We rent small automation units to workshops by the week, and they come back crashed, dusty and badly greased.
We need a single-axis ball screw linear module to move a fixture between taught positions.

1. Volume is 300 a year. Works cost, without the motor, is at most €650.
2. Stroke 150 mm, always level. It carries 15 kg at 500 mm/s, accelerates it at 2.5 m/s² and pushes steadily with 160 N.
3. It returns to a taught position within 0.05 mm.
4. It uses our stocked 100 W servo: 3,000 rpm, 0.32 N m (1.1 peak), 40 mm square, 82.4 mm long, 30 mm pilot, two 4.5 mm holes on a 46 mm circle, shaft 8 x 25 mm bearing 88 N sideways. Our drives are set for 10 mm per motor turn.
5. Without plugged-in cables it fits in 450 x 185 x 95 mm (length, width, height) and weighs at most 4.5 kg with motor.
6. It sits on our machine plates: M5 screws from below, two rows of four, 57 mm apart at 80 mm pitch, with two 4 mm dowels 160 mm apart in one row.
7. Our fixtures need four M4 threads on 50 x 60 mm, with a 4 mm dowel hole midway in each 50 mm side. Flat fixtures 150 mm square must clear everything over the whole travel, overrun included.
8. Hirers mis-teach it. A full-speed overrun with 15 kg, at either end, must do no damage.
9. Indoors, 10 to 40 °C. Falling chips must not land on the screw.
10. The rotating transmission is closed to fingers. It and the screw stay visible with covers on.
11. Both travel limits and home report at 24 V through three M8 three-pin connectors. One failed sensor can be changed alone, without soldering.
12. All grease points are reached from one side through M6 DIN 71412 nipples. Wearing drive parts are changed on the machine.

The designer's answer:

**What the brief asks of the drive**

1. **Lead and ratio.** The drives count 10 mm per motor turn, so I use a 10 mm lead and a 1:1 transmission. A 5 mm lead stepped up 1:2 would turn the screw at 6,000 rpm for the same 500 mm/s.

2. **Torque.** At an assumed 85 % efficiency, 160 N needs 160 x 0.010 / (2π x 0.85) = 0.30 N m, and the motor gives 0.32. Peak torque gives 587 N. Accelerating the payload takes only 15 x 2.5 = 38 N.

**Where the motor goes**

3. **Beside the base, folded back.** In line, with the shafts butted in a coupling, the module would be about 486 mm long, against 450 allowed. Above the screw, the motor would top out at 48 + 67.5 + 20 = 135.5 mm, against 95. Beside it, the module measures about 400 x 165 x 83 mm over connectors, nipples and screw heads.

4. **Motor axis 8 mm below the screw.** The motor plate is 60 mm high, so its top lies at 70 mm, under the 72 mm fixture face. Level with the screw, its upper clamp screws would reach 76.5 mm and stop the fixture in a drive-end overrun.

5. **36-tooth pulleys and a 10 mm belt of 3 mm pitch.** The pitch radius is 17.2 mm, so peak torque pulls 1.1 / 0.0172 = 64 N. A total pull of 75 N keeps both spans taut and stays under the shaft's 88 N. With 24 teeth the peak pull is 96 N, and the pull needed to keep the slack span taut would overload the shaft. The belt's middle lies 2 mm inside the shaft's tip.

6. **Belt change.** The motor plate's slots let the motor in by 6.5 mm. From 5.4 mm the belt lifts over a flange, so both pulleys stay on. Two screws through a fixed bar pull the motor back out.

**Screw over rail, in one channel**

7. **One 15 mm low rail under the screw.** Rails on both sides of the screw would need a wider base and a second rail and block. The screw axis is 48 mm above the underside and the fixture face 72 mm. The guide block sits 6 mm off the carriage's middle. Centred, its screws would run into the nut's seat.

8. **Extruded base, 6063-T6, 336 mm long.** Milled from solid it would start as 66 x 51 x 336 mm, or 3.1 kg of bar for about 0.7 kg of base. The extrusion also brings the sensor slot, the lead groove and two screw ports. A steel channel of this section would add about 1.3 kg (740 mm² x 336 mm x 5.15 g/cm³) and take the module to the mass limit or past it. The carriage is extruded too.

9. **Rolled 15 x 10 ball screw.** It is rated 6 kN, ten times the peak thrust. A ground screw would cost more, and cost is a target. Two 7000 angular contact bearings, back to back, fix the drive end. A 608 floats at the far end, so the screw can lengthen as it warms.

**Surviving the overrun**

10. **Urethane bumpers.** The carriage has 167.5 mm between them. The limits trip 155 mm apart, 6 mm or more before contact. At the far end the nut's flange strikes the bumper directly, so the payload's blow does not pass through the nut's balls.

11. **Far block with a heel.** I take 2.9 kN at the screw's height, an estimate still to be tested. It acts 40 mm above the foot. The 12 mm block alone would tip about an edge 6 mm behind its two screws: 2.9 x 40 / 6 / 2 = 9.7 kN each, and an M4 of class 10.9 yields at 8.2 kN. A 14 mm heel moves that edge to 20 mm, which gives 2.9 kN each. Two 3 mm dowels through the heel take the shear.

12. **Drive block.** Its bumper is shorter, wider and has no notch, so by stiffness the blow is over a third harder, say 4 kN. The block's inner pair of screws, 13.5 mm from the tipping edge, then takes about 5.4 kN each. That puts about 120 MPa of shear on the 6 mm of thread in the base, where 6063-T6 yields, so this bumper must be softened.

**Chips, fingers and grease**

13. **Clear polycarbonate strip over the screw.** It is 49 mm wide and 2 mm thick, with 1.5 mm over the carriage's hump. Its far end slides on sleeves, because polycarbonate grows more than aluminium.

14. **Folded steel guard with two clear panes.** It closes the belt and pulleys. At 300 a year, laser and brake avoid a mould.

15. **Grease bar on the carriage.** Two nipples face the side away from the motor. Two 4 mm tubes feed nut and guide block and travel with the carriage, so no hose flexes.

16. **Three slot sensors, each with a latching plug.** Each lead drops through its bracket, is tied there and ends in its own M8 connector. Two of them lie in the base's groove on the way; the third only crosses it. No cable moves.

**Making**

- Base and carriage: extruded, sawn, milled.
- Bearing blocks, retainer, plates, tension bar, strip seat and grease bar: milled 6061-T6.
- Spacer: turned C45 steel. Bumpers: turned urethane; the far one is notched for the nut's grease elbow.
- Guard: 1.2 mm DC01 steel, laser-cut, folded, welded, powder-coated.
- Brackets and flag: laser-cut and folded 304 stainless.
- Strip and panes: routed from clear sheet.
- Bought: motor, screw with nut, rail with block, bearings, pulleys, belt, sensors, connectors, fittings and standard screws.

**Assembly and service**

1. Screw down the rail, slide on its block and press in the drive block's dowels.
2. Aside, join screw, nut, carriage and drive block with its bearings, retainer and bumper. Lower them in and screw down.
3. Run the carriage to the drive end, where the bearings centre the nut, and tighten the nut.
4. Fit the far block loose, with its bearing. Run the carriage to the far end, so that the nut centres the block. Square it, tighten it and check that the drag is even. Then ream the base through the heel and press in the dowels.
5. Fit flag, grease bar, tubes and sensors.
6. Fit drive plate, tension bar, screw pulley, motor and belt. Tension the belt, then clamp the motor plate.
7. Fit the end plate and lay, plug in and tie the leads. Fit strip and guard.

For service, four screws free the guard. A sensor unplugs and unscrews alone.

**Check against the brief**

1. Cost: not costed; quotes for 300 a year must show €650 or less before release. The extrusions, rolled screw and folded guard serve it.
2. Stroke: met, 150 mm inside the limits. Speed: met, 500 mm/s at 3,000 rpm. Push: 171 N calculated, but 160 N needs 80 %, belt and seals included; efficiency to be tested. Acceleration: met. Carrying 15 kg: the guide block is rated 7.8 kN, but its resistance to tipping under tall or offset loads is to be tested.
3. Repeatability: to be tested against 0.05 mm, once the screw's order limits the nut's play.
4. Motor and 10 mm per turn: met.
5. Size: met, about 400 x 165 x 83 mm. Mass: estimated at 3.2 to 3.7 kg, to be weighed.
6. Machine plate: met, M5 at 57 x 80 mm, dowel holes 160 mm apart.
7. Fixture pattern: met. A fixture may reach 90 mm from the carriage's middle toward the guard at the stroke's end and 82 mm at the bumper; 75 is needed, which leaves 7 mm for the bumper's squeeze, about 1 mm at 4 kN.
8. Overrun: missed by this sum. The spinning screw and rotor add energy, and a tall load tips the single guide block: 15 kg of steel 150 mm square has its middle 66 mm above the screw, so 2.9 kN tips it with 190 N m, against about 100 in catalogues. Softer bumpers are needed at both ends, then tests.
9. Chips: met for those falling straight down. The sides are open, so blown dust gets in. 10 to 40 °C: not shown. Aluminium grows more than the belt's cord, so the pull must be worked out hot against 88 N and cold against 64 N.
10. Visible belt and screw: met. Closed to fingers: met for belt and pulleys, missed for the screw, which a finger can reach through the 15 mm gap between strip and base wall. The hirer's machine must fence it and the carriage. Before release, the module itself must also close both gaps to fingers, with folding side covers from the carriage to each end. They must close round the grease tubes, which come out through one gap; whether they still fold short enough there is to be checked. The model does not have these covers yet; both gaps are still open in it.
11. Signals and sensor change: met.
12. Greasing: met, though under a 150 mm fixture the gun must reach in about 19 mm, with a coupler under 18 mm across. Belt change on the machine: met. Changing screw, nut, bearings or guide with the base bolted down: to be tested.

Two more points remain. There is no brake, so the load can drive the screw back, and use must stay level. The strip's own weight may take up to 1.3 mm of the 1.5 mm over the carriage, and creep adds to it. The strip must become thicker (3 mm sags under half as far) and its sag is to be tested. A hand leaning on it presses it onto the carriage or, beside the carriage, onto the turning screw. The machine's fence must therefore keep hands off the strip too.

design.py (build123d, millimetres) builds the pieces and their assembly, and ends with product, the parts list, where each made piece names the folder of its shop programs. Its other words: bodies: what moves as one, the first standing still; joins: how the copies of a body hold; joints: a tree, each at 0 in the pose drawn; flexible: thin and springy; stops: copies that meet at the end of a range; couples: gears, screws, belts and cables; cables: drawn only; order: each copy with the way it comes from, and how far; show: about six seconds of the product at work; stands: false if it is held, hung or bolted down; mounted: what a wall, door or bench holds; in_place: wound, tied or threaded where it sits; carries: the load of its use; yearly: how many are made in a year; spec: the ratings, loads, sizes and flows of such a product; drives: what moves each axis; tools: tool points with their payload; unit: two parts of one bought reducer or screw; tolerances: datums, sizes and fits that matter, by piece. Part 1 of 3:

FILE: design.py
"""Single-axis ball screw module: 66 mm body, 10 mm lead, 150 mm stroke, 100 W servo folded back on the left."""
import math

from build123d import *

# x runs from the base's drive end to its far end, y from the screw toward the motor, z up from the underside.

# Metric threads: pitch, tap drill, clearance hole, counterbore
PITCH = {3: 0.5, 4: 0.7, 5: 0.8, 6: 1, 8: 1}
TAP_DRILL = {3: 2.5, 4: 3.3, 5: 4.2, 6: 5, 8: 7}
CLEAR = {3: 3.4, 4: 4.5}
COUNTERBORE = {3: 6, 4: 7.5}
WASHER_T = 0.8  # ISO 7089, M4
UNDER_TAP = 1.5  # drilled on past a blind thread
LEAD_IN = 0.5  # chamfer of bores and spigots

# Heights above the underside
FLOOR_Z = 8
RAIL_Z = 7
AXIS_Z = 48
MOTOR_Z = 40
WALL_Z = 51
STRIP_Z = 66
TOOL_Z = 72  # 1.5 above the heads of the strip's screws

# Base: an extruded channel
BASE_L = 336
BASE_W = 66
TOP_W = 64  # over the upper walls
MOUTH_W = 54  # between the lips
INNER_W = 50  # between the lower walls
WALL_T = 2
LIP_T, LIP_BEVEL = 2.5, (1.8, 0.6)
SHOULDER_Z = 32.5  # where the lower wall ends
RIB_ZS = (40, 44)  # grooves that rib the upper walls
RIB_W, RIB_DEEP = 1.2, 0.5
CHANNEL_YS, CHANNEL_DEEP = ((4.5, 13.5), (20.5, 24.5)), 4  # reliefs in the underside
SLOT_Z = 20.5  # 5 mm T-slot for M3 profile nuts
SLOT_MOUTH, SLOT_W, SLOT_LIP, SLOT_DEEP = 5.2, 8.4, 1.8, 6.3
GROOVE_ZS, GROOVE_MOUTH, GROOVE_LIP, GROOVE_DEEP = (10, 14.5), 3.5, 1.2, 6.3  # the sensor leads lie behind its lip
LEAD_SLOT_X, LEAD_SLOT_Y, LEAD_SLOT_D = 288, -20.5, 16  # lets the leads in through the wall; open to the end, so they are laid, not threaded
RAIL_SEAT_YS = (-8.5, 7.5)  # the +y flank is the rail's datum
END_SCREWS = [(side * 28, z) for z in (6, 29) for side in (-1, 1)]  # M4 in both ends
END_THREAD, PORT_SLIT = 8, 1.7  # the upper two are extruded screw ports
MOUNT_Y, MOUNT_THREAD, MOUNT_DOWEL_DEEP = 28.5, 6.5, 6
MOUNT_HOLES = [(48 + 80 * k, side * MOUNT_Y) for k in range(4) for side in (-1, 1)]  # M5 from below
MOUNT_DOWELS = [(88, MOUNT_Y), (248, MOUNT_Y)]  # 4 H7

# Guide: low 15 mm profile rail with one block
RAIL_X, RAIL_L, RAIL_W, RAIL_H, RAIL_WAIST = 28, 280, 15, 12.5, 11
RAIL_HOLES, RAIL_PITCH, RAIL_SINK = 5, 60, 5
RAIL_SCREW_XS = [RAIL_X + RAIL_L / 2 + (k - RAIL_HOLES // 2) * RAIL_PITCH for k in range(RAIL_HOLES)]
GUIDE_H, GUIDE_W, GUIDE_L, GUIDE_STEEL_L, GUIDE_GAP = 24, 34, 56.8, 39.8, 4.5
GUIDE_SQUARE, GUIDE_THREAD, GUIDE_PORT_Z = 26, 6, 18.5
GUIDE_SHIFT = -6  # from the carriage's middle: keeps the block's screws off the nut
GUIDE_SCREWS = [(GUIDE_SHIFT + i * GUIDE_SQUARE / 2, j * GUIDE_SQUARE / 2) for i in (-1, 1) for j in (-1, 1)]

# Carriage: an extrusion, with its origin under its middle
CARRIAGE_X = 196
CARRIAGE_L = 68
CARRIAGE_W = 68
LEDGE_W = 8
DECK_Z = 61
HUMP_R = 16.5
GUTTER_W, GUTTER_DEEP = 3.5, 0.7  # under the strip's edges
WING_Z = 53
KEEL_W, KEEL_Z = 42, 29.5
FLUTE_H, FLUTE_DEEP = 8, 4  # lightens the keel between the nut's screws
SEAT_Z, SEAT_W = RAIL_Z + GUIDE_H, GUIDE_W + 0.1  # straddles the guide block
SCREW_WAY_D = 19
NUT_SEAT_D, NUT_SEAT_DEEP = 28.5, 22.5  # wide enough for the nut to centre itself on the screw
GUIDE_SINK_D, GUIDE_SINK = 8, 4.5
TOOL_ROWS, TOOL_PITCH = 60, 25
TOOL_HOLES = [(i * TOOL_PITCH, j * TOOL_ROWS / 2) for i in (-1, 1) for j in (-1, 1)]  # M4
TOOL_DOWELS = [(0, j * TOOL_ROWS / 2) for j in (-1, 1)]  # 4 H7
TOOL_THREAD, TOOL_DOWEL_D, TOOL_DOWEL_DEEP = 8, 4, 6
SIDE_SCREW_Z, SIDE_THREAD = 58, 5.5
FLAG_SCREW_XS = (-4.5, 4.5)
BAR_SCREW_XS = (-15.5, 15.5)

# Ball screw 15 x 10, right hand, with its origin on the shoulder of the fixed end
SCREW_D, LEAD = 15, 10
RACE_R, BALL_CIRCLE_R = 1.65, 7.75
SHOULDER_X = 28
RACE_START, RACE_TURNS = 7, 27
SCREW_L = 285  # shoulder to shoulder
JOURNAL_D, JOURNAL_L, LOCK_THREAD_L = 10, 31, 9.5
SHAFT_D, DRIVE_END_L, FLAT_DEEP = 8, 21.5, 0.5
FAR_JOURNAL_D, FAR_JOURNAL_L = 8, 9.5  # h6: the bearing slides on, and the circlip keeps it
NUT_D, NUT_BODY_L = 28, 22
FLANGE_W, FLANGE_H, FLANGE_T = 48, 30, 10
NUT_SCREWS = [(i * 17, j * 9.5) for i in (-1, 1) for j in (-1, 1)]  # their heads pass outside the far bumper
NUT_THREAD, NUT_PORT_Y = 7.5, -14

# Bearings: a pair of 7000 at the drive end, a 608 at the far end
FIXED_OD, FIXED_W = 26, 8
FIXED_BALL_D, FIXED_BALLS, FIXED_BALL_R = 4.4, 10, (JOURNAL_D + FIXED_OD) / 4
FAR_OD, FAR_W = 22, 7
FIXED_X = SHOULDER_X - 2 * FIXED_W
FAR_X = SHOULDER_X + SCREW_L
SPACER_D, SPACER_L, SPACER_BORE = 14, 5, 10.1
LOCK_NUT_D, LOCK_NUT_L = 16, 8
CLIP_GROOVE_D, CLIP_GROOVE_W, CLIP_T = 7.6, 0.9, 0.8  # DIN 471, 8 mm

# Bearing blocks, each with its origin under the middle of the face toward the drive end
BLOCK_W, CROWN_W, EAR_Z = 42, 26, 62
BLOCK_SCREW_Y, BLOCK_SEAT_Z = 17, 57
DOWEL_D, DOWEL_L, DOWEL_Y, DOWEL_Z, DOWEL_DEEP = 3, 8, 11, 4, 5
DOWEL_PRESS_D = 2.98  # tight in the base, a push fit in the blocks
DOWEL_POSITION = 0.015  # of the drive block's two holes to each other, and of their mates in the base
DRIVE_BLOCK_X, DRIVE_BLOCK_L = 3, 23
DRIVE_BLOCK_SCREW_XS, DRIVE_DOWEL_X = (4, 13.5), 18.5
EAR_POCKET_XS, EAR_POCKET_R = (16, 20), 3.5  # its slanted end, at the crown and at the side
NOTCH_L, NOTCH_W, NOTCH_R = 3.5, 8, 2.5  # a way to the lock nut's set screw
ABUTMENT_D = 21  # leaves the inner rings free
BLOCK_WINDOW_W, BLOCK_WINDOW_H, BLOCK_WINDOW_R, BLOCK_WINDOW_Z = 22, 14, 5.5, 23  # lightens the drive block
FAR_BLOCK_X, FAR_BLOCK_L = 309.5, 12
# An overrun with 15 kg at 500 mm/s strikes the far bumper with 2.9 kN, 40 above the foot. The heel ends 20 behind
# the two screws, so each takes 2.9 kN; they are of class 10.9 and yield at 8.2 kN.
CRASH_FORCE = 2900
HEEL_L, HEEL_H, HEEL_R = 14, 12, 2
HEEL_DOWEL_X, HEEL_DOWEL_L = 20, 16  # the base is reamed through the heel's holes, once the block is aligned
SPARE_HOLE_X, SPARE_THREAD = 8, 4.5
RETAINER_GAP = 0.5  # it stands off the block, so that its screws clamp the outer rings
RETAINER_X = DRIVE_BLOCK_X + DRIVE_BLOCK_L + RETAINER_GAP
RETAINER_T, RETAINER_H, RETAINER_CORNER = 8.5, 34, 5.5
RETAINER_SCREWS = [(i * 10.5, j * 12.5) for i in (-1, 1) for j in (-1, 1)]
RETAINER_THREAD, M3_SINK, M4_SINK = 6, 3.5, 4.5

# Urethane bumpers, each with its origin on the face that it sits on
BUMPER_BORE = 16
DRIVE_BUMPER_D, DRIVE_BUMPER_L = 34, 13
FAR_BUMPER_D, FAR_BUMPER_L = 31, 16
BUMPER_LIP_D, BUMPER_LIP_L = 19.5, 1.3  # in the retainer and in the far block
NECK_D, NECK_L = BUMPER_LIP_D + 0.4, 1.5  # tight in the lip, against turning
BARB_D, SPIGOT_L = BUMPER_LIP_D + 1.2, 2.8  # snaps behind the lip
RELIEF_Y, RELIEF_Z, RELIEF_R, RELIEF_TURN = -9.5, -8, 3.5, -10  # clears the nut's grease elbow
KEY_R, KEY_PROUD, KEYWAY_W, KEYWAY_DEEP = 14, 4, 3.2, 5  # a dowel in the far block clocks the notch to the elbow
KEY_SPOT = (KEY_R * math.sin(math.radians(RELIEF_TURN)), AXIS_Z - KEY_R * math.cos(math.radians(RELIEF_TURN)))
TRAVEL = (RETAINER_X + RETAINER_T + DRIVE_BUMPER_L - (CARRIAGE_X - CARRIAGE_L / 2),
          FAR_BLOCK_X - FAR_BUMPER_L - (CARRIAGE_X + CARRIAGE_L / 2 + FLANGE_T))
STROKE, WORK_END = 150, 44  # the working stroke ends inside the limit sensors

# Belt stage, 1 : 1, round-tooth 3 mm
BELT_PITCH, BELT_TEETH, BELT_W = 3, 81, 10
BELT_X = -18  # set in, so that the belt pulls within the length of the motor's shaft
BELT_BACK, BELT_LAND = 0.8, 0.38  # outside and inside the pitch line
BELT_TOOTH = [(0.35, 1.15), (0.65, 0.94), (0.88, 0.55), (1.1, 0)]
PULLEY_TEETH, PULLEY_FLANGE_D, PULLEY_FLANGE_T, PULLEY_FACE = 36, 38, 1.2, 11.4
HUB_D, SET_SCREW_AT, SET_SCREW_L = 20, -2.5, 6  # the set screws stand this far from the flange
HUB_X = SHOULDER_X - JOURNAL_L  # the screw's pulley stops on the step of its shaft
MOTOR_HUB_X, PULLEY_PILOT_D = 2, 6  # the motor's pulley takes 22 of shaft, whose tip stops on the step to the pilot bore
PITCH_R = PULLEY_TEETH * BELT_PITCH / (2 * math.pi)
CENTRES = (BELT_TEETH - PULLEY_TEETH) * BELT_PITCH / 2
BELT_TILT = math.degrees(math.asin((AXIS_Z - MOTOR_Z) / CENTRES))
MOTOR_Y = CENTRES * math.cos(math.radians(BELT_TILT))
SPINDLE_TURN, ROTOR_TURN = -BELT_TILT, 180 / PULLEY_TEETH - BELT_TILT  # where the pulleys mesh with the belt
PULLEY_X = BELT_X + PULLEY_FACE / 2 + PULLEY_FLANGE_T  # where hub and flange meet

# Servo motor, 40 mm frame: 30 h7 pilot, two holes on a 46 circle, shaft 8 x 25
MOTOR_SQUARE, MOTOR_L, MOTOR_FLANGE_T = 40, 82.4, 5
PILOT_D, PILOT_L, MOTOR_SHAFT_L, MOTOR_PCD = 30, 2.5, 25, 46
STATOR_END, BRACKET_END, CORNER_RELIEF_R = 49, 57.5, 4.2
MOTOR_HOLE = MOTOR_PCD / 2 * math.cos(math.radians(45))
MOTOR_SCREWS = [(-MOTOR_HOLE, MOTOR_HOLE), (MOTOR_HOLE, -MOTOR_HOLE)]
COVER_SCREWS, COVER_SCREW_SINK = [(i * 9.5, j * 14.5) for i in (-1, 1) for j in (-1, 1)] + [(-16, j * 8) for j in (-1, 1)], 5
LUG_END, LUG_SCREWS = 54, [(18.3, j * 7.5) for j in (-1, 1)]  # the clamp of the power leads, behind their socket

# Drive plate, with its origin on the base's end
DRIVE_PLATE_T, DRIVE_PLATE_YS, DRIVE_PLATE_H = 6, (-32, 105), 76
SHAFT_HOLE_D = 26
MOTOR_WINDOW_W, MOTOR_WINDOW_H, MOTOR_WINDOW_R = 41, 40, 4.5  # the motor goes in with its pulley on
PLATE_POCKET_W, PLATE_POCKET_H, PLATE_POCKET_Z, PLATE_POCKET_DEEP = 42, 24, 19, 4  # lightens it under the guard
EARTH_HOLE = (38.5, 20)  # M4, left bare for the machine's earth lead
GUARD_SCREW_ZS, GUARD_THREAD = (22, 58), 6  # well away from the guard's corners, where its walls give

# Motor plate and tension bar, with their origins on the motor's axis and the drive plate's face
MOTOR_PLATE_T, MOTOR_PLATE_H, MOTOR_PLATE_YS = 5, 60, (-21, 25.5)
MOTOR_LIP_T, MOTOR_LIP_H = 5, 11
CLAMP_SCREWS = [(y, j * 25) for y in (-13.5, 9.5) for j in (-1, 1)]
MOTOR_IN, MOTOR_OUT = 6.5, 1  # the motor's way in its slots; the belt lifts over a flange from 5.4 in
CLAMP_SLOT_L, CLAMP_SLOT_SHIFT = CLEAR[4] + MOTOR_IN + MOTOR_OUT, (MOTOR_IN - MOTOR_OUT) / 2
TENSION_YS = (29, 38)
TENSION_SCREWS = [(7.5, j * 15) for j in (-1, 1)]
TENSION_FIXINGS = [(sum(TENSION_YS) / 2, j * 25) for j in (-1, 1)]

# Far end plate, strip seat and clear top strip
END_PLATE_T, END_PLATE_Z, END_CROWN_W, END_PLATE_FILLET = 8, 69, 50, 3.2
END_PLATE_NOOKS = [(END_CROWN_W / 2, WALL_Z), (TOP_W / 2, SHOULDER_Z + 3)]  # inside corners of its outline
STRIP_SEAT_L, STRIP_SEAT_W, STRIP_SEAT_H = 10, 39, 12
SEAT_SCREWS = [(side * 15, STRIP_Z - STRIP_SEAT_H / 2) for side in (-1, 1)]
STRIP_W, STRIP_T, STRIP_END_GAP, STRIP_CORNER_R = 49, 2, 1, 1
STRIP_SLEEVE_D, STRIP_SLEEVE_L, STRIP_SLOT_W = 6, 2.3, 6.4  # the far end slides on two sleeves as the strip warms
STRIP_SCREW_XS, STRIP_SCREW_Y, STRIP_THREAD = (9, 330), 9, 7.5
STRIP_HOLES, STRIP_SLOTS = ([(x, side * STRIP_SCREW_Y) for side in (-1, 1)] for x in STRIP_SCREW_XS)
SOCKET_THREAD = 8  # M8 x 1, in the plate and for the cord: an M8 A-coded panel connector for each sensor
SOCKET_YS, SOCKET_Z = (-16, 0, 16), 28
SOCKET_TAIL, SOCKET_HEX, SOCKET_FLANGE_T, SOCKET_FACE = 6, 11, 3, 10
SOCKET_BORE, SOCKET_DEEP, SOCKET_PCD, SOCKET_PIN_D, SOCKET_PIN_L = 5.8, 7, 3.4, 1, 6
SOCKET_PINS = [(SOCKET_PCD / 2 * math.cos(math.radians(turn)), SOCKET_PCD / 2 * math.sin(math.radians(turn))) for turn in (0, 90, 180)]

# Belt guard, with its origin in the middle of its open side
GUARD_T, GUARD_BEND_R, GUARD_DEEP, GUARD_PLAY, SEAM_GAP = 1.2, 1.2, 42, 0.3, 0.2
GUARD_Y = sum(DRIVE_PLATE_YS) / 2
GUARD_L = DRIVE_PLATE_YS[1] - DRIVE_PLATE_YS[0] + 2 * (GUARD_T + GUARD_PLAY)
GUARD_H = DRIVE_PLATE_H + 2 * (GUARD_T + GUARD_PLAY)
WINDOW_L, WINDOW_R, TOP_WINDOW_X, TOP_WINDOW_W = 96, 4, -21.5, 30
END_WINDOW_W = 42
PANE_L, PANE_T, PANE_R, PANE_LAP, PANE_EDGE = 118, 2, 6, 2, 5
CLINCH_HOLE, CLINCH_DRILL = 4.22, 4.25  # M3 self-clinching nuts want 4.22 to 4.30

# Grease bar on the carriage's side, in the carriage's coordinates
BAR_W, BAR_TOP = 13, 69
BAR_NOTCH_L, BAR_NOTCH_W, BAR_NOTCH_R = 18, 9, 3.5
BAR_SINK = 5.5
NIPPLE_XS, NIPPLE_H, PORT_Y, PORT_Z = (-26, 26), 9.5, -39, 63
NIPPLE_THREAD, NIPPLE_DRILL, PORT_THREAD = 6, 9.5, 4.5
TUBE_D, TUBE_BORE, TUBE_IN = 4, 2.5, 7
GUIDE_TUBE_R, NUT_TUBE_R = 12, 10  # the tube bears bends down to R 10
GUIDE_TUBE_RUNS, NUT_TUBE_RUNS = (9, 7.5), (2.4, 16)  # from each fitting's mouth to the corner that its bend rounds
FITTING_THREAD_L, ELBOW_H, ELBOW_REACH, STRAIGHT_L = 3.5, 6, 10, 11
NUT_ELBOW_H, NUT_ELBOW_BALL = 9, 6.6
BAR_ELBOW_TURN, GUIDE_ELBOW_TURN, NUT_ELBOW_TURN = -20, 170, 149  # from +y toward +z

# Sensor brackets and flag, of stainless sheet
SHEET_T, SHEET_BEND_R, SHEET_CORNER_R = 1.5, 1.5, 1
BRACKET_XS, BRACKET_L, BRACKET_W = (73, 124.5, 238), 51, 21
BRACKET_Z, BRACKET_BACK_H, BRACKET_LIP_H = 12.5, 13, 9.5
BRACKET_SCREW_XS, KEY_NOTCH_W = (-16, 16), 6
SENSOR_Y = -BASE_W / 2 - BRACKET_W / 2
SENSOR_W, SENSOR_L, SENSOR_H, SENSOR_FOOT, SENSOR_GAP, SENSOR_THROAT = 13.4, 12, 15, 4.5, 5, 9
SENSOR_HOLE_X, SENSOR_HOLE_YS, BEAM_X = -3, (-3.5, 3.5), 3
PLUG_W, PLUG_H, PLUG_Z, PLUG_IN, PLUG_OUT, PLUG_PLAY = 5, 2.8, 2.2, 4.5, 5, 0.05  # in the sensor's far end
PLUG_PINS, PLUG_PIN_D, PLUG_PIN_L = (-1.25, 0, 1.25), 0.5, 3
LATCH_W, LATCH_T, LATCH_GAP, LATCH_BARB, LATCH_XS = 2, 0.6, 0.7, 0.45, (-3, -1.5)  # its channel also keys the plug
LATCH_Z = PLUG_H / 2 + LATCH_GAP + LATCH_T
LEAD_D, LEAD_WAY_X, LEAD_WAY_L, LEAD_WAY_W = 2, 17, 7.4, 5.6  # the lead drops through the bracket's floor, whose slot passes the plug
LEAD_LANE_YS, LEAD_LANE_Z = (-27.8, -30.1), 11.1  # two leads lie side by side in the base's groove
TIE_X, TIE_W, TIE_T, TIE_SPAN, TIE_DROP = 22.5, 2.5, 1, 5.2, 2.3  # a tie through two holes of the floor grips the lead
TIE_HEAD_L, TIE_HEAD_H = 4.5, 3.5
BRACKET_SPARE_HOLES = [(x, y) for x in (-TIE_X, TIE_X) for y in SENSOR_HOLE_YS]
FLAG_W, FLAG_TOP, FLAG_T, FLAG_BEND_R = 17, 68, 2, 2
FLAG_STEP_Z, FLAG_CRANK = 49.5, 45  # where and how steeply it is cranked out
FLAG_OFFSET = -CARRIAGE_W / 2 - SENSOR_Y - FLAG_T / 2
FLAG_FOOT_Z = FLAG_STEP_Z - FLAG_OFFSET / math.tan(math.radians(FLAG_CRANK))
BLADE_XS, BLADE_ZS = (-12, -2), (22.5, 39.5)

UP = (Align.CENTER, Align.CENTER, Align.MIN)
DOWN = (Align.CENTER, Align.CENTER, Align.MAX)
TO_PX, TO_NX, TO_PY, TO_NY, TO_NZ = Rot(0, 90, 0), Rot(0, -90, 0), Rot(-90, 0, 0), Rot(90, 0, 0), Rot(180, 0, 0)  # turn +z that way


def drilled(d, depth):
    """A hole down from each of the current locations."""
    Cylinder(d / 2, depth, align=DOWN, mode=Mode.SUBTRACT)


def tapped(d, depth, blind=True):
    drilled(d, depth)
    if blind:
        drilled(TAP_DRILL[d], depth + UNDER_TAP)


def bored(d, depth):
    """A seat with a lead-in at its mouth."""
    drilled(d, depth)
    Cone(d / 2 - LEAD_IN, d / 2 + LEAD_IN, 2 * LEAD_IN, align=DOWN, mode=Mode.SUBTRACT)


def reamed(d, depth):
    drilled(d, depth)
    drilled(d - 0.2, depth + 1)


def across(x, spots, way=TO_PX):
    """Places on a face square to x, from (y, z)."""
    return [Pos(x, y, z) * way for y, z in spots]


def pane_holes(window_w):
    return [(i * (window_w / 2 + PANE_LAP - PANE_EDGE), j * (PANE_L / 2 - PANE_EDGE)) for i in (-1, 1) for j in (-1, 1)]


# ---------------------------------------------------------------- made pieces

def base_section():
    """The base's finished section, without the rail's seat."""
    out, top, inner, lip = BASE_W / 2, TOP_W / 2, INNER_W / 2, MOUTH_W / 2
    with BuildSketch() as section:
        Polygon((0, 0), (out, 0), (out, SHOULDER_Z + 2), (top, SHOULDER_Z + 3), (top, WALL_Z - LIP_BEVEL[1]), (top - LIP_BEVEL[0], WALL_Z),
                (lip, WALL_Z), (lip, WALL_Z - LIP_T), (top - WALL_T, WALL_Z - LIP_T), (top - WALL_T, SHOULDER_Z + 3), (inner, SHOULDER_Z), (inner, FLOOR_Z), (0, FLOOR_Z), align=None)
        fillet(section.vertices().filter_by(lambda v: v.X > 1), 0.6)
        for near, far in CHANNEL_YS:
            with Locations(((near + far) / 2, 0)):
                RectangleRounded(far - near, 2 * CHANNEL_DEEP, 1, mode=Mode.SUBTRACT)
        with Locations(END_SCREWS[-1]):
            Circle(TAP_DRILL[4] / 2, mode=Mode.SUBTRACT)
            Rectangle(out - inner, PORT_SLIT, align=(Align.MAX, Align.CENTER), mode=Mode.SUBTRACT)
        with Locations((out, SLOT_Z)):
            Rectangle(2 * SLOT_DEEP, SLOT_MOUTH, mode=Mode.SUBTRACT)
        with Locations((out - (SLOT_LIP + SLOT_DEEP) / 2, SLOT_Z)):
            RectangleRounded(SLOT_DEEP - SLOT_LIP, SLOT_W, 0.4, mode=Mode.SUBTRACT)
        with Locations((out - GROOVE_DEEP, GROOVE_ZS[1])):
            Rectangle(GROOVE_DEEP, GROOVE_MOUTH, align=(Align.MIN, Align.MAX), mode=Mode.SUBTRACT)
            Rectangle(GROOVE_DEEP - GROOVE_LIP, GROOVE_ZS[1] - GROOVE_ZS[0], align=(Align.MIN, Align.MAX), mode=Mode.SUBTRACT)
        with Locations(*[(top, z) for z in RIB_ZS]):
            Polygon((0, -RIB_W / 2), (0, RIB_W / 2), (-RIB_DEEP, 0), align=None, mode=Mode.SUBTRACT)
        mirror(about=Plane.YZ)
    return section.sketch


def base_tapped_holes():
    drive = [(DRIVE_BLOCK_X + x, side * BLOCK_SCREW_Y) for x in DRIVE_BLOCK_SCREW_XS for side in (-1, 1)]
    far = [(FAR_BLOCK_X + FAR_BLOCK_L / 2, side * BLOCK_SCREW_Y) for side in (-1, 1)]
    return drive + far


def base_dowels():
    return [(x, side * DOWEL_Y) for x in (DRIVE_BLOCK_X + DRIVE_DOWEL_X, FAR_BLOCK_X + HEEL_DOWEL_X) for side in (-1, 1)]


def make_base():
    with BuildPart() as base:
        extrude(Plane.YZ * base_section(), amount=BASE_L, dir=(1, 0, 0))
        with Locations((0, RAIL_SEAT_YS[0], RAIL_Z)):
            Box(BASE_L, RAIL_SEAT_YS[1] - RAIL_SEAT_YS[0], FLOOR_Z - RAIL_Z, align=Align.MIN, mode=Mode.SUBTRACT)
        with Locations(*[(x, y, FLOOR_Z) for x, y in base_tapped_holes() + [(x, 0) for x in RAIL_SCREW_XS]]):
            tapped(4, FLOOR_Z, blind=False)
        with Locations(*[(x, y, FLOOR_Z) for x, y in base_dowels()]):
            drilled(DOWEL_PRESS_D, FLOOR_Z)
        with Locations(*[Pos(x, y, 0) * TO_NZ for x, y in MOUNT_HOLES]):
            tapped(5, MOUNT_THREAD)
        with Locations(*[Pos(x, y, 0) * TO_NZ for x, y in MOUNT_DOWELS]):
            reamed(TOOL_DOWEL_D, MOUNT_DOWEL_DEEP)
        with Locations(*across(0, END_SCREWS, TO_NX), *across(BASE_L, END_SCREWS)):
            tapped(4, END_THREAD)
        with BuildSketch(Plane.XY.offset(GROOVE_ZS[0])):
            SlotCenterPoint((BASE_L, LEAD_SLOT_Y), (LEAD_SLOT_X, LEAD_SLOT_Y), LEAD_SLOT_D)
        extrude(amount=GROOVE_ZS[1] - GROOVE_ZS[0], mode=Mode.SUBTRACT)
    return base.part


def carriage_section():
    """The carriage's finished section, without the guide block's seat."""
    out, ledge, keel = CARRIAGE_W / 2, CARRIAGE_W / 2 - LEDGE_W, KEEL_W / 2
    with BuildSketch() as section:
        Polygon((0, KEEL_Z), (keel, KEEL_Z), (keel, WING_Z), (out, WING_Z), (out, TOOL_Z), (ledge, TOOL_Z), (ledge, DECK_Z - GUTTER_DEEP),
                (ledge - GUTTER_W + GUTTER_DEEP, DECK_Z - GUTTER_DEEP), (ledge - GUTTER_W, DECK_Z), (0, DECK_Z), align=None)
        fillet(section.vertices().filter_by(lambda v: v.X == keel and v.Y == WING_Z), 2)
        fillet(section.vertices().filter_by(lambda v: v.X in (keel, out) and v.Y in (KEEL_Z, WING_Z)), 0.5)
        with Locations((keel, AXIS_Z - 1.5)):
            RectangleRounded(2 * FLUTE_DEEP, FLUTE_H, 2, mode=Mode.SUBTRACT)
        mirror(about=Plane.YZ)
        with Locations((0, AXIS_Z)):
            Circle(HUMP_R)
            Circle(SCREW_WAY_D / 2, mode=Mode.SUBTRACT)
    return section.sketch


def make_carriage():
    end = CARRIAGE_L / 2
    with BuildPart() as carriage:
        extrude(Plane.YZ * carriage_section(), amount=end, dir=(1, 0, 0), both=True)
        with Locations((0, 0, SEAT_Z)):
            Box(CARRIAGE_L, SEAT_W, SEAT_Z - KEEL_Z, align=DOWN, mode=Mode.SUBTRACT)
        with Locations(*across(end, [(0, AXIS_Z)])):
            bored(NUT_SEAT_D, NUT_SEAT_DEEP)
        with Locations(*across(end, [(y, AXIS_Z + z) for y, z in NUT_SCREWS])):
            tapped(4, NUT_THREAD)
        with Locations(*[(x, y, TOOL_Z) for x, y in GUIDE_SCREWS]):
            drilled(CLEAR[4], TOOL_Z - SEAT_Z)
            drilled(GUIDE_SINK_D, TOOL_Z - DECK_Z + GUIDE_SINK)
        with Locations(*[(x, y, TOOL_Z) for x, y in TOOL_HOLES]):
            tapped(4, TOOL_THREAD)
        with Locations(*[(x, y, TOOL_Z) for x, y in TOOL_DOWELS]):
            reamed(TOOL_DOWEL_D, TOOL_DOWEL_DEEP)
        with Locations(*[Pos(x, -CARRIAGE_W / 2, SIDE_SCREW_Z) * TO_NY for x in FLAG_SCREW_XS + BAR_SCREW_XS]):
            tapped(3, SIDE_THREAD)
    return carriage.part


def block_blank(length):
    """A bearing block's outside: two ears, and a crown that carries the top strip."""
    with BuildPart() as blank:
        with Locations((length / 2, 0, FLOOR_Z)):
            Box(length, BLOCK_W, EAR_Z - FLOOR_Z, align=UP)
            Box(length, CROWN_W, STRIP_Z - FLOOR_Z, align=UP)
    return blank.part


def ear_pocket(side):
    """Corners of the pocket for two screw heads; it is open to the end and to the side."""
    near, far = EAR_POCKET_XS
    return [(-BLOCK_W / 4, side * CROWN_W / 2), (near, side * CROWN_W / 2), (2 * far - near, side * (BLOCK_W - CROWN_W / 2)), (-BLOCK_W / 4, side * (BLOCK_W - CROWN_W / 2))]


def make_drive_block():
    with BuildPart() as block:
        add(block_blank(DRIVE_BLOCK_L))
        for side in (-1, 1):
            with BuildSketch(Plane.XY.offset(BLOCK_SEAT_Z)) as pocket:
                Polygon(*ear_pocket(side)[::side], align=None)
                fillet(pocket.vertices(), EAR_POCKET_R)
            extrude(amount=STRIP_Z - BLOCK_SEAT_Z, mode=Mode.SUBTRACT)
        with Locations(*across(DRIVE_BLOCK_L, [(0, AXIS_Z)])):
            drilled(ABUTMENT_D, DRIVE_BLOCK_L)
            bored(FIXED_OD, DRIVE_BLOCK_X + DRIVE_BLOCK_L - FIXED_X)
        with BuildSketch(Plane.YZ):
            with Locations((0, BLOCK_WINDOW_Z)):
                RectangleRounded(BLOCK_WINDOW_W, BLOCK_WINDOW_H, BLOCK_WINDOW_R)
        extrude(amount=DRIVE_BLOCK_L, mode=Mode.SUBTRACT)
        with BuildSketch(Plane.XY.offset(AXIS_Z)):
            RectangleRounded(2 * NOTCH_L, NOTCH_W, NOTCH_R)
        extrude(amount=STRIP_Z - AXIS_Z, mode=Mode.SUBTRACT)
        with Locations(*across(DRIVE_BLOCK_L, [(y, AXIS_Z + z) for y, z in RETAINER_SCREWS])):
            tapped(3, RETAINER_THREAD)
        with Locations(*[(x, side * BLOCK_SCREW_Y, BLOCK_SEAT_Z) for x in DRIVE_BLOCK_SCREW_XS for side in (-1, 1)]):
            drilled(CLEAR[4], BLOCK_SEAT_Z - FLOOR_Z)
        with Locations(*[(STRIP_SCREW_XS[0] - DRIVE_BLOCK_X, side * STRIP_SCREW_Y, STRIP_Z) for side in (-1, 1)]):
            tapped(4, STRIP_THREAD)
        with Locations(*[Pos(DRIVE_DOWEL_X, side * DOWEL_Y, FLOOR_Z) * TO_NZ for side in (-1, 1)]):
            reamed(DOWEL_D, DOWEL_DEEP)
    return block.part


def make_far_block():
    middle = FAR_BLOCK_L / 2
    with BuildPart() as block:
        add(block_blank(FAR_BLOCK_L))
        with Locations((FAR_BLOCK_L, 0, FLOOR_Z)):  # the heel
            Box(HEEL_L, BLOCK_W, HEEL_H, align=(Align.MIN, Align.CENTER, Align.MIN))
        fillet(block.edges().sort_by_distance((FAR_BLOCK_L, 0, FLOOR_Z + HEEL_H))[0], HEEL_R)
        with BuildSketch(Plane.XY.offset(BLOCK_SEAT_Z)):  # seats of the screw heads, open to the sides
            with Locations(*[(middle, side * BLOCK_W / 2) for side in (-1, 1)]):
                SlotCenterToCenter(BLOCK_W - 2 * BLOCK_SCREW_Y, COUNTERBORE[4], rotation=90)
        extrude(amount=EAR_Z - BLOCK_SEAT_Z, mode=Mode.SUBTRACT)
        with Locations(*across(FAR_BLOCK_L, [(0, AXIS_Z)])):
            bored(FAR_OD, FAR_BLOCK_L - BUMPER_LIP_L)
        with Locations(*across(0, [(0, AXIS_Z)], TO_NX)):
            bored(BUMPER_LIP_D, FAR_BLOCK_L)
        with Locations(*[(middle, side * BLOCK_SCREW_Y, BLOCK_SEAT_Z) for side in (-1, 1)]):
            drilled(CLEAR[4], BLOCK_SEAT_Z - FLOOR_Z)
        with Locations(*[(SPARE_HOLE_X, side * STRIP_SCREW_Y, STRIP_Z) for side in (-1, 1)]):
            tapped(4, SPARE_THREAD)
        with Locations(*[(HEEL_DOWEL_X, side * DOWEL_Y, FLOOR_Z + HEEL_H) for side in (-1, 1)]):
            drilled(DOWEL_D, HEEL_H)
        with Locations(*across(0, [KEY_SPOT], TO_NX)):
            reamed(DOWEL_PRESS_D, DOWEL_L - KEY_PROUD)
    return block.part


def make_retainer():
    """Pilots on the outer ring that stands out of the drive block, and clamps the pair."""
    with BuildPart() as retainer:
        with BuildSketch(Plane.YZ) as outline:
            Rectangle(BLOCK_W, RETAINER_H)
            chamfer(outline.vertices(), RETAINER_CORNER)
        extrude(amount=RETAINER_T)
        with Locations(Pos(RETAINER_T, 0, 0) * TO_PX):
            bored(BUMPER_LIP_D, RETAINER_T)
        with Locations(TO_NX):
            drilled(ABUTMENT_D, RETAINER_T - BUMPER_LIP_L)
            bored(FIXED_OD + 0.1, SHOULDER_X - RETAINER_X)
        with Locations(*across(RETAINER_T, RETAINER_SCREWS)):
            drilled(CLEAR[3], RETAINER_T)
            drilled(COUNTERBORE[3], M3_SINK)
    return retainer.part


def make_spacer():
    with BuildPart() as spacer:
        Cylinder(SPACER_D / 2, SPACER_L, align=UP)
        Hole(SPACER_BORE / 2)
        chamfer(spacer.edges().filter_by(GeomType.CIRCLE), 0.3)
    return spacer.part


def bumper_ring(d, length):
    with BuildPart() as ring:
        Cylinder(d / 2, length, align=UP)
        Cylinder(NECK_D / 2, NECK_L, align=DOWN)
        with Locations((0, 0, -NECK_L)):
            Cylinder(BARB_D / 2, SPIGOT_L - NECK_L, align=DOWN)
        rims = ring.edges().filter_by(GeomType.CIRCLE).sort_by(Axis.Z)
        chamfer([rims[0], rims[-1]], LEAD_IN)
        Hole(BUMPER_BORE / 2)
    return ring.part


def make_drive_bumper():
    return bumper_ring(DRIVE_BUMPER_D, DRIVE_BUMPER_L)


def make_far_bumper():
    with BuildPart() as bumper:
        add(bumper_ring(FAR_BUMPER_D, FAR_BUMPER_L))
        with BuildSketch():
            with Locations((RELIEF_Z, RELIEF_Y)):
                RectangleRounded(FAR_BUMPER_D, FAR_BUMPER_D, RELIEF_R, align=(Align.MIN, Align.MAX))
        extrude(amount=FAR_BUMPER_L, both=True, mode=Mode.SUBTRACT)
        with BuildSketch():  # the keyway, open to the rim
            SlotCenterPoint((-FAR_BUMPER_D / 2, 0), (-KEY_R, 0), KEYWAY_W)
        extrude(amount=KEYWAY_DEEP, mode=Mode.SUBTRACT)
    return bumper.part


def drive_plate_threads():
    """Places of the M4 and of the M3 holes through the drive plate."""
    return ([(MOTOR_Y + y, MOTOR_Z + z) for y, z in CLAMP_SCREWS] + [EARTH_HOLE], [(MOTOR_Y + y, MOTOR_Z + z) for y, z in TENSION_FIXINGS])


def make_drive_plate():
    near, far = DRIVE_PLATE_YS
    m4, m3 = drive_plate_threads()
    with BuildPart() as plate:
        with BuildSketch(Plane.YZ) as outline:
            with Locations((GUARD_Y, MOTOR_Z)):
                Rectangle(far - near, DRIVE_PLATE_H)
            chamfer(outline.vertices(), LEAD_IN)
            with Locations((0, AXIS_Z)):
                Circle(SHAFT_HOLE_D / 2, mode=Mode.SUBTRACT)
            with Locations((MOTOR_Y, MOTOR_Z)):
                RectangleRounded(MOTOR_WINDOW_W, MOTOR_WINDOW_H, MOTOR_WINDOW_R, mode=Mode.SUBTRACT)
        extrude(amount=-DRIVE_PLATE_T)
        with BuildSketch(Plane.YZ.offset(-DRIVE_PLATE_T)):
            with Locations((0, PLATE_POCKET_Z)):
                RectangleRounded(PLATE_POCKET_W, PLATE_POCKET_H, MOTOR_WINDOW_R)
        extrude(amount=PLATE_POCKET_DEEP, mode=Mode.SUBTRACT)
        with Locations(*across(0, END_SCREWS)):
            drilled(CLEAR[4], DRIVE_PLATE_T)
        with Locations(*across(0, m4)):
            tapped(4, DRIVE_PLATE_T, blind=False)
        with Locations(*across(0, m3)):
            tapped(3, DRIVE_PLATE_T, blind=False)
        with Locations(*[Pos(-DRIVE_PLATE_T / 2, y, z) * way for y, way in ((near, TO_NY), (far, TO_PY)) for z in GUARD_SCREW_ZS]):
            tapped(3, GUARD_THREAD)
    return plate.part


def make_motor_plate():
    near, far = MOTOR_PLATE_YS
    with BuildPart() as plate:
        with Locations((0, far, 0)):
            Box(MOTOR_PLATE_T, far - near, MOTOR_PLATE_H, align=(Align.MIN, Align.MAX, Align.CENTER))
            Box(MOTOR_LIP_H, MOTOR_LIP_T, MOTOR_PLATE_H, align=(Align.MIN, Align.MAX, Align.CENTER))
        with Locations(Pos(MOTOR_PLATE_T, 0, 0) * TO_PX):
            bored(PILOT_D, MOTOR_PLATE_T)
        with Locations(*across(MOTOR_PLATE_T, MOTOR_SCREWS)):
            tapped(4, MOTOR_PLATE_T, blind=False)
        with BuildSketch(Plane.YZ):
            with Locations(*[(y + CLAMP_SLOT_SHIFT, z) for y, z in CLAMP_SCREWS]):
                SlotOverall(CLAMP_SLOT_L, CLEAR[4])
        extrude(amount=MOTOR_PLATE_T, mode=Mode.SUBTRACT)
        with Locations(*[Pos(x, far, z) * TO_PY for x, z in TENSION_SCREWS]):
            tapped(3, MOTOR_LIP_T, blind=False)
    return plate.part


def make_tension_bar():
    near, far = TENSION_YS
    with BuildPart() as bar:
        with Locations((0, far, 0)):
            Box(MOTOR_LIP_H, far - near, MOTOR_PLATE_H, align=(Align.MIN, Align.MAX, Align.CENTER))
        with Locations(*across(MOTOR_LIP_H, TENSION_FIXINGS)):
            drilled(CLEAR[3], MOTOR_LIP_H)
            drilled(COUNTERBORE[3], M3_SINK)
        with Locations(*[Pos(x, far, z) * TO_PY for x, z in TENSION_SCREWS]):
            drilled(CLEAR[3], far - near)
    return bar.part


def end_plate_outline():
    half = [(BASE_W / 2, 0), (BASE_W / 2, SHOULDER_Z + 2), (TOP_W / 2, SHOULDER_Z + 3), (TOP_W / 2, WALL_Z), (END_CROWN_W / 2, WALL_Z), (END_CROWN_W / 2, END_PLATE_Z)]
    return half + [(-y, z) for y, z in half[::-1]]


def make_end_plate():
    with BuildPart() as plate:
        with BuildSketch(Plane.YZ) as outline:
            Polygon(*end_plate_outline(), align=None)
            fillet(outline.vertices().filter_by(lambda v: (abs(v.X), v.Y) in END_PLATE_NOOKS), END_PLATE_FILLET)
        extrude(amount=END_PLATE_T)
        with Locations(*across(END_PLATE_T, END_SCREWS + SEAT_SCREWS)):
            drilled(CLEAR[4], END_PLATE_T)
            drilled(COUNTERBORE[4], M4_SINK)
        with Locations(*across(END_PLATE_T, [(y, SOCKET_Z) for y in SOCKET_YS])):
            tapped(SOCKET_THREAD, END_PLATE_T, blind=False)
    return plate.part


def make_strip_seat():
    """Its origin lies on the end plate, at the base's underside."""
    with BuildPart() as seat:
        with Locations((0, 0, STRIP_Z)):
            Box(STRIP_SEAT_L, STRIP_SEAT_W, STRIP_SEAT_H, align=(Align.MAX, Align.CENTER, Align.MAX))
        with Locations(*across(0, SEAT_SCREWS)):
            tapped(4, STRIP_SEAT_L, blind=False)
        with Locations(*[(STRIP_SCREW_XS[1] - BASE_L, side * STRIP_SCREW_Y, STRIP_Z) for side in (-1, 1)]):
            tapped(4, STRIP_THREAD)
    return seat.part


def make_top_strip():
    with BuildPart() as strip:
        with BuildSketch():
            with Locations((BASE_L / 2, 0)):
                RectangleRounded(BASE_L - 2 * STRIP_END_GAP, STRIP_W, STRIP_CORNER_R)
            with Locations(*STRIP_HOLES):
                Circle(CLEAR[4] / 2, mode=Mode.SUBTRACT)
            with Locations(*[(BASE_L, y) for _, y in STRIP_SLOTS]):
                SlotCenterToCenter(2 * (BASE_L - STRIP_SCREW_XS[1] + STRIP_END_GAP), STRIP_SLOT_W, mode=Mode.SUBTRACT)
        extrude(amount=STRIP_T)
    return strip.part


def folded_u(width, depth, t, r):
    """Section of a sheet folded to a U, open toward +x, with its back's outer face on x = -depth."""
    with BuildSketch() as u:
        RectangleRounded(2 * depth, width, r + t)
        RectangleRounded(2 * (depth - t), width - 2 * t, r, mode=Mode.SUBTRACT)
        Rectangle(depth, width, align=(Align.MIN, Align.CENTER), mode=Mode.SUBTRACT)
    return u.sketch


def make_guard():
    """A pan of sheet: four walls are folded from the end wall, and the corner seams are TIG welded."""
    bend = GUARD_BEND_R + GUARD_T
    with BuildPart() as guard:
        extrude(Plane.XZ * folded_u(GUARD_H, GUARD_DEEP, GUARD_T, GUARD_BEND_R), amount=GUARD_L / 2 - bend, both=True)
        extrude(folded_u(GUARD_L, GUARD_DEEP, GUARD_T, GUARD_BEND_R), amount=GUARD_H / 2 - bend, both=True)
        with Locations(*[(0, 0, side * (GUARD_H - GUARD_T) / 2) for side in (-1, 1)]):  # top and bottom lap over the sides' edges
            Box(GUARD_DEEP - bend, GUARD_L, GUARD_T, align=(Align.MAX, Align.CENTER, Align.CENTER))
        with Locations(*[(0, side * (GUARD_L - GUARD_T) / 2, 0) for side in (-1, 1)]):
            Box(GUARD_DEEP - bend, GUARD_T, GUARD_H - 2 * (GUARD_T + SEAM_GAP), align=(Align.MAX, Align.CENTER, Align.CENTER))
        for face, width in ((Pos(TOP_WINDOW_X, 0, GUARD_H / 2), TOP_WINDOW_W), (Pos(-GUARD_DEEP, 0, 0) * TO_NX, END_WINDOW_W)):
            with BuildSketch(Plane(face)):
                RectangleRounded(width, WINDOW_L, WINDOW_R)
                with Locations(*pane_holes(width)):
                    Circle(CLINCH_HOLE / 2)
            extrude(amount=-GUARD_T, mode=Mode.SUBTRACT)
        with Locations(*[Pos(-DRIVE_PLATE_T / 2, side * GUARD_L / 2, z - MOTOR_Z) * way for side, way in ((-1, TO_NY), (1, TO_PY)) for z in GUARD_SCREW_ZS]):
            drilled(CLEAR[3], GUARD_T)
    return guard.part


def pane(window_w):
    with BuildPart() as clear:
        with BuildSketch():
            RectangleRounded(window_w + 2 * PANE_LAP, PANE_L, PANE_R)
            with Locations(*pane_holes(window_w)):
                Circle(CLEAR[3] / 2, mode=Mode.SUBTRACT)
        extrude(amount=PANE_T)
    return clear.part


def make_top_pane():
    return pane(TOP_WINDOW_W)


def make_end_pane():
    return pane(END_WINDOW_W)


def make_grease_bar():
    """Each nipple feeds the port in the nearer end."""
    back, end = -CARRIAGE_W / 2, CARRIAGE_L / 2
    with BuildPart() as bar:
        with BuildSketch(Plane.XY.offset(WING_Z)):
            with Locations((0, back)):
                Rectangle(CARRIAGE_L, BAR_W, align=(Align.CENTER, Align.MAX))
                RectangleRounded(BAR_NOTCH_L, 2 * BAR_NOTCH_W, BAR_NOTCH_R, mode=Mode.SUBTRACT)
        extrude(amount=BAR_TOP - WING_Z)
        with Locations(*[Pos(x, back - BAR_W, SIDE_SCREW_Z) * TO_NY for x in BAR_SCREW_XS]):
            drilled(CLEAR[3], BAR_W)
            drilled(COUNTERBORE[3], BAR_SINK)
        with Locations(*[Pos(x, back - BAR_W, PORT_Z) * TO_NY for x in NIPPLE_XS]):
            drilled(6, NIPPLE_THREAD)
            drilled(TAP_DRILL[6], NIPPLE_DRILL)
        with Locations(*across(-end, [(PORT_Y, PORT_Z)], TO_NX), *across(end, [(PORT_Y, PORT_Z)])):
            drilled(4, PORT_THREAD)
            drilled(TAP_DRILL[4], end - NIPPLE_XS[1])
    return bar.part


def make_flag():
    """Cranked out from the carriage's side to run through the sensors' slots."""
    t, r, back, blade = FLAG_T, FLAG_BEND_R, -CARRIAGE_W / 2, SENSOR_Y - FLAG_T / 2
    rise = t * math.tan(math.radians(FLAG_CRANK / 2))
    outer, inner = [(back - t, FLAG_STEP_Z + rise), (blade, FLAG_FOOT_Z + rise)], [(blade + t, FLAG_FOOT_Z), (back, FLAG_STEP_Z)]
    with BuildPart() as flag:
        with BuildSketch(Plane.YZ) as section:
            Polygon((back, FLAG_TOP), (back - t, FLAG_TOP), *outer, (blade, BLADE_ZS[1]), (blade + t, BLADE_ZS[1]), *inner, align=None)
            for radius, corners in zip((r, r + t), zip(outer, inner)):
                fillet([section.vertices().sort_by_distance(corner)[0] for corner in corners], radius)
        extrude(amount=FLAG_W / 2, both=True)
        with BuildSketch(Plane.XZ.offset(-blade)):
            Polygon(*blade_outline(), align=None)
        extrude(amount=-t, dir=(0, -1, 0))
        fillet(flag.edges().filter_by(Axis.Y).group_by(Axis.Z)[0], SHEET_CORNER_R)
        with Locations(*[Pos(x, back - t, SIDE_SCREW_Z) * TO_NY for x in FLAG_SCREW_XS]):
            drilled(CLEAR[3], t)
    return flag.part


def blade_outline():
    (left, right), (low, high) = BLADE_XS, BLADE_ZS
    return [(-FLAG_W / 2, high), (left, high - (-FLAG_W / 2 - left)), (left, low), (right, low), (right, high - (FLAG_W / 2 - right)), (FLAG_W / 2, high)]


def make_sensor_bracket():
    """A tray, with its origin under the middle of its floor. The lip is notched for the hexagon key."""
    half = BRACKET_W / 2
    with BuildPart() as bracket:
        with BuildSketch(Plane.YZ):
            with Locations((0, BRACKET_BACK_H)):
                add(folded_u(BRACKET_W, BRACKET_BACK_H, SHEET_T, SHEET_BEND_R), rotation=90)
            with Locations((0, BRACKET_LIP_H)):
                Rectangle(half, BRACKET_BACK_H, align=(Align.MAX, Align.MIN), mode=Mode.SUBTRACT)
        extrude(amount=BRACKET_L / 2, both=True)
        fillet(bracket.edges().filter_by(Axis.Y).filter_by_position(Axis.Z, BRACKET_LIP_H - 1, BRACKET_BACK_H + 1), SHEET_CORNER_R)
        with BuildSketch():
            with Locations(*[(x, -half) for x in BRACKET_SCREW_XS]):
                SlotCenterToCenter(2 * (SHEET_T + SHEET_BEND_R), KEY_NOTCH_W, rotation=90)
            with Locations((LEAD_WAY_X, 0)):
                SlotOverall(LEAD_WAY_L, LEAD_WAY_W)
        extrude(amount=BRACKET_LIP_H, mode=Mode.SUBTRACT)
        with Locations(*[Pos(x, half, SLOT_Z - BRACKET_Z) * TO_PY for x in BRACKET_SCREW_XS]):
            drilled(CLEAR[3], SHEET_T)
        with Locations(*[(x, y, SHEET_T) for x, y in BRACKET_SPARE_HOLES]):
            drilled(CLEAR[3], SHEET_T)
        with Locations(*[(SENSOR_HOLE_X, y, SHEET_T) for y in SENSOR_HOLE_YS]):
            drilled(CLINCH_DRILL, SHEET_T)
    return bracket.part


# ---------------------------------------------------------------- bought units

def make_ball_screw():
    with BuildPart() as race:  # one turn of the ball groove
        with BuildLine() as path:
            Helix(LEAD, LEAD, BALL_CIRCLE_R, direction=(1, 0, 0))
        with BuildSketch(Plane(origin=path.line @ 0, z_dir=path.line % 0)):
            Circle(RACE_R)
        sweep(path=path.line, is_frenet=True)
    relief = LOCK_THREAD_L - JOURNAL_L
    with BuildPart() as screw:
        with Locations(TO_PX):
            Cylinder(SCREW_D / 2, SCREW_L, align=UP)
            Cylinder(FAR_JOURNAL_D / 2, SCREW_L + FAR_JOURNAL_L, align=UP)
            Cylinder(JOURNAL_D / 2, JOURNAL_L, align=DOWN)
            Cylinder(SHAFT_D / 2, JOURNAL_L + DRIVE_END_L, align=DOWN)
        rims = screw.edges().filter_by(GeomType.CIRCLE)
        chamfer(rims.filter_by(lambda e: e.radius == SCREW_D / 2 and e.center().X > 1), 1.5)  # so that it meets the inner ring only
        chamfer([screw.edges().sort_by(Axis.X)[k] for k in (0, -1)], LEAD_IN)
        for x, d, width in ((relief, JOURNAL_D - 1.4, 1.5), (SCREW_L + FAR_W, CLIP_GROOVE_D, CLIP_GROOVE_W)):
            with BuildSketch(Plane.YZ.offset(x)):
                Circle(SCREW_D / 2)
                Circle(d / 2, mode=Mode.SUBTRACT)
            extrude(amount=width, mode=Mode.SUBTRACT)
        with Locations((-JOURNAL_L - 3, 0, SHAFT_D / 2 - FLAT_DEEP)):  # flat for the pulley's set screw
            Box(DRIVE_END_L, SHAFT_D, SHAFT_D, align=(Align.MAX, Align.CENTER, Align.MIN), mode=Mode.SUBTRACT)
        with Locations(*[(RACE_START + k * LEAD, 0, 0) for k in range(RACE_TURNS)]):
            add(race.part, mode=Mode.SUBTRACT)
    return screw.part

def make_ball_nut():
    """Its origin lies where the flange meets the carriage."""
    with BuildPart() as nut:
        with Locations(TO_NX):
            Cylinder(NUT_D / 2 - 0.01, NUT_BODY_L, align=UP)  # g6
        chamfer(nut.edges().sort_by(Axis.X)[0], LEAD_IN)
        with BuildSketch(Plane.YZ) as flange:
            Rectangle(FLANGE_W, FLANGE_H)
            chamfer(flange.vertices(), LEAD_IN)
        extrude(amount=FLANGE_T)
        with Locations(Pos(FLANGE_T, 0, 0) * TO_PX):
            drilled(SCREW_D + 0.4, FLANGE_T + NUT_BODY_L)
        with Locations(Pos(FLANGE_T, 0, 0) * TO_PX, Pos(-NUT_BODY_L, 0, 0) * TO_NX):  # the wipers lie a little in
            drilled(SCREW_D + 5, 1)
        with Locations(*across(FLANGE_T, NUT_SCREWS)):
            drilled(CLEAR[4], FLANGE_T)
        with Locations(*across(FLANGE_T, [(NUT_PORT_Y, 0)])):
            tapped(4, PORT_THREAD + 0.5)
        with Locations(Pos(FLANGE_T - PORT_THREAD - 1.5, NUT_PORT_Y, 0) * TO_NY):
            drilled(2, -NUT_PORT_Y)
    return nut.part


def rail_bar(length, play):
    """The rail's section, grown by the play, drawn along x."""
    w, n, h = RAIL_W / 2 + play, RAIL_WAIST / 2 + play, RAIL_H
    with BuildPart() as bar:
        with BuildSketch(Plane.YZ):
            Polygon((0, -play), (w, -play), (w, h * 0.45), (n, h * 0.58), (n, h * 0.68), (w, h * 0.8), (w, h * 0.95 + play), (w - h * 0.05, h + play), (0, h + play), align=None)
            mirror(about=Plane.YZ)
        extrude(amount=length / 2, both=True)
    return bar.part


def make_guide_rail():
    with BuildPart() as rail:
        add(rail_bar(RAIL_L, 0))
        with Locations((0, 0, RAIL_H)):
            with GridLocations(RAIL_PITCH, 1, RAIL_HOLES, 1):
                CounterBoreHole(CLEAR[4] / 2, COUNTERBORE[4] / 2, RAIL_SINK)
    return rail.part


def make_guide_block():
    with BuildPart() as block:
        with Locations((0, 0, GUIDE_GAP)):
            Box(GUIDE_STEEL_L, GUIDE_W, GUIDE_H - GUIDE_GAP, align=UP)
            chamfer(block.edges().filter_by(Axis.X).group_by(Axis.Z)[-1], LEAD_IN)
            Box(GUIDE_L, GUIDE_W - 1, GUIDE_H - GUIDE_GAP - 1, align=UP)  # end caps with their seals
        add(rail_bar(GUIDE_L, 0.15), mode=Mode.SUBTRACT)
        with Locations((0, 0, GUIDE_H)):
            with GridLocations(GUIDE_SQUARE, GUIDE_SQUARE, 2, 2):
                drilled(4, GUIDE_THREAD)
        with Locations(*across(-GUIDE_L / 2, [(0, GUIDE_PORT_Z)], TO_NX)):
            tapped(4, PORT_THREAD + 0.5)
        with Locations((PORT_THREAD + 1.5 - GUIDE_L / 2, 0, GUIDE_PORT_Z)):
            drilled(2, GUIDE_PORT_Z)
    return block.part


def make_fixed_inner_ring():
    with BuildPart() as ring:
        Cylinder(7.5, FIXED_W, align=UP)
        Hole(JOURNAL_D / 2)
        with Locations((0, 0, FIXED_W / 2)):
            Torus(FIXED_BALL_R, FIXED_BALL_D / 2 + 0.05, mode=Mode.SUBTRACT)
    return ring.part


def make_fixed_outer_ring():
    """With its balls and its two seals."""
    with BuildPart() as ring:
        Cylinder(FIXED_OD / 2, FIXED_W, align=UP)
        chamfer(ring.edges().filter_by(GeomType.CIRCLE), 0.3)
        Hole(7.8)
        with Locations((0, 0, FIXED_W / 2)):
            Cylinder(ABUTMENT_D / 2, FIXED_W - 2, mode=Mode.SUBTRACT)
            with PolarLocations(FIXED_BALL_R, FIXED_BALLS):
                Sphere(FIXED_BALL_D / 2, rotation=(0, 90, 0))
    return ring.part


def make_far_inner_ring():
    with BuildPart() as ring:
        Cylinder(6.25, FAR_W, align=UP)
        Hole(FAR_JOURNAL_D / 2)
    return ring.part


def make_far_outer_ring():
    with BuildPart() as ring:
        Cylinder(FAR_OD / 2, FAR_W, align=UP)
        chamfer(ring.edges().filter_by(GeomType.CIRCLE), 0.3)
        Hole(6.5)
    return ring.part


def make_lock_nut():
    with BuildPart() as nut:
        Cylinder(LOCK_NUT_D / 2, LOCK_NUT_L, align=UP)
        chamfer(nut.edges().filter_by(GeomType.CIRCLE), LEAD_IN)
        Hole(JOURNAL_D / 2)
        with Locations((0, 0, LOCK_NUT_L)):  # slots for the spanner
            with PolarLocations(LOCK_NUT_D / 2, 4, start_angle=45):
                Box(3, 3, 6, mode=Mode.SUBTRACT)
        with BuildSketch(Plane.YZ.offset(LOCK_NUT_D / 2)):  # socket of its set screw
            with Locations((0, 2.5)):
                RegularPolygon(0.75, 6, major_radius=False)
        extrude(amount=-1.5, mode=Mode.SUBTRACT)
    return nut.part


def make_circlip():
    inner, lug, band, gap, wide = CLIP_GROOVE_D / 2, 3.2, 1.5, 1.8, 2.4
    eye = (gap + wide) / 2
    with BuildPart() as ring:
        with BuildSketch():
            with Locations((0, 0.2 * band)):
                Circle(inner + 0.8 * band)
            with Locations((-eye, -0.6 * inner), (eye, -0.6 * inner)):
                Rectangle(wide, inner + lug, align=(Align.CENTER, Align.MAX))
            Circle(inner + lug, mode=Mode.INTERSECT)
            Circle(inner, mode=Mode.SUBTRACT)
            Rectangle(gap, inner + 2 * lug, align=(Align.CENTER, Align.MAX), mode=Mode.SUBTRACT)
            with Locations((-eye, -5.4), (eye, -5.4)):
                Circle(0.6, mode=Mode.SUBTRACT)
        extrude(amount=CLIP_T)
    return ring.part


def toothed_pulley(hub_end, shaft_end):
    """Hub and flange meet on z = 0, and the teeth lie above; one set screw points along x, the other along y."""
    tip_r, deep, hub = PITCH_R - BELT_LAND, 1.28, hub_end - PULLEY_X
    with BuildSketch() as groove:
        Polygon((0.3, 1), (-deep, 0.92), (-deep, -0.92), (0.3, -1), align=None)
        fillet(groove.vertices().sort_by(Axis.X)[:2], 0.88)
    with BuildPart() as pulley:
        Cylinder(HUB_D / 2, hub, align=DOWN)
        with Locations((0, 0, 0), (0, 0, PULLEY_FLANGE_T + PULLEY_FACE)):
            Cylinder(PULLEY_FLANGE_D / 2, PULLEY_FLANGE_T, align=UP)
        with BuildSketch(Plane.XY.offset(PULLEY_FLANGE_T)):
            Circle(tip_r)
            with PolarLocations(tip_r, PULLEY_TEETH):
                add(groove.sketch, mode=Mode.SUBTRACT)
        extrude(amount=PULLEY_FACE)
        Hole(PULLEY_PILOT_D / 2)
        with Locations(Pos(0, 0, -hub) * TO_NZ):
            drilled(SHAFT_D, hub_end - shaft_end)
        chamfer(pulley.faces().sort_by(Axis.Z)[0].edges(), 0.3)
        with Locations(Pos(HUB_D / 2, 0, SET_SCREW_AT) * TO_PX, Pos(0, HUB_D / 2, SET_SCREW_AT) * TO_PY):
            drilled(4, HUB_D / 2)
    return pulley.part


def make_pulley():
    return toothed_pulley(HUB_X, -GUARD_DEEP)  # bored through


def make_motor_pulley():
    return toothed_pulley(MOTOR_HUB_X, MOTOR_PLATE_T - MOTOR_SHAFT_L)


def belt_point(s, h):
    """The point s along the loop, clockwise from the top of the motor's pulley, and h outside the pitch line."""
    half = CENTRES + math.pi * PITCH_R
    if s >= half:
        x, y = belt_point(s - half, h)
        return CENTRES - x, -y
    if s < CENTRES:
        return s, PITCH_R + h
    turn = (s - CENTRES) / PITCH_R
    return CENTRES + (PITCH_R + h) * math.sin(turn), (PITCH_R + h) * math.cos(turn)


def make_belt():
    tooth = [(-u, depth) for u, depth in BELT_TOOTH[::-1]] + BELT_TOOTH
    inside = [belt_point((k + 0.5) * BELT_PITCH + u, -BELT_LAND - depth) for k in range(BELT_TEETH) for u, depth in tooth]
    with BuildPart() as belt:
        with BuildSketch():
            with Locations((CENTRES / 2, 0)):
                SlotCenterToCenter(CENTRES, 2 * (PITCH_R + BELT_BACK))
            Polygon(*inside[::-1], align=None, mode=Mode.SUBTRACT)
        extrude(amount=BELT_W / 2, both=True)
    return belt.part
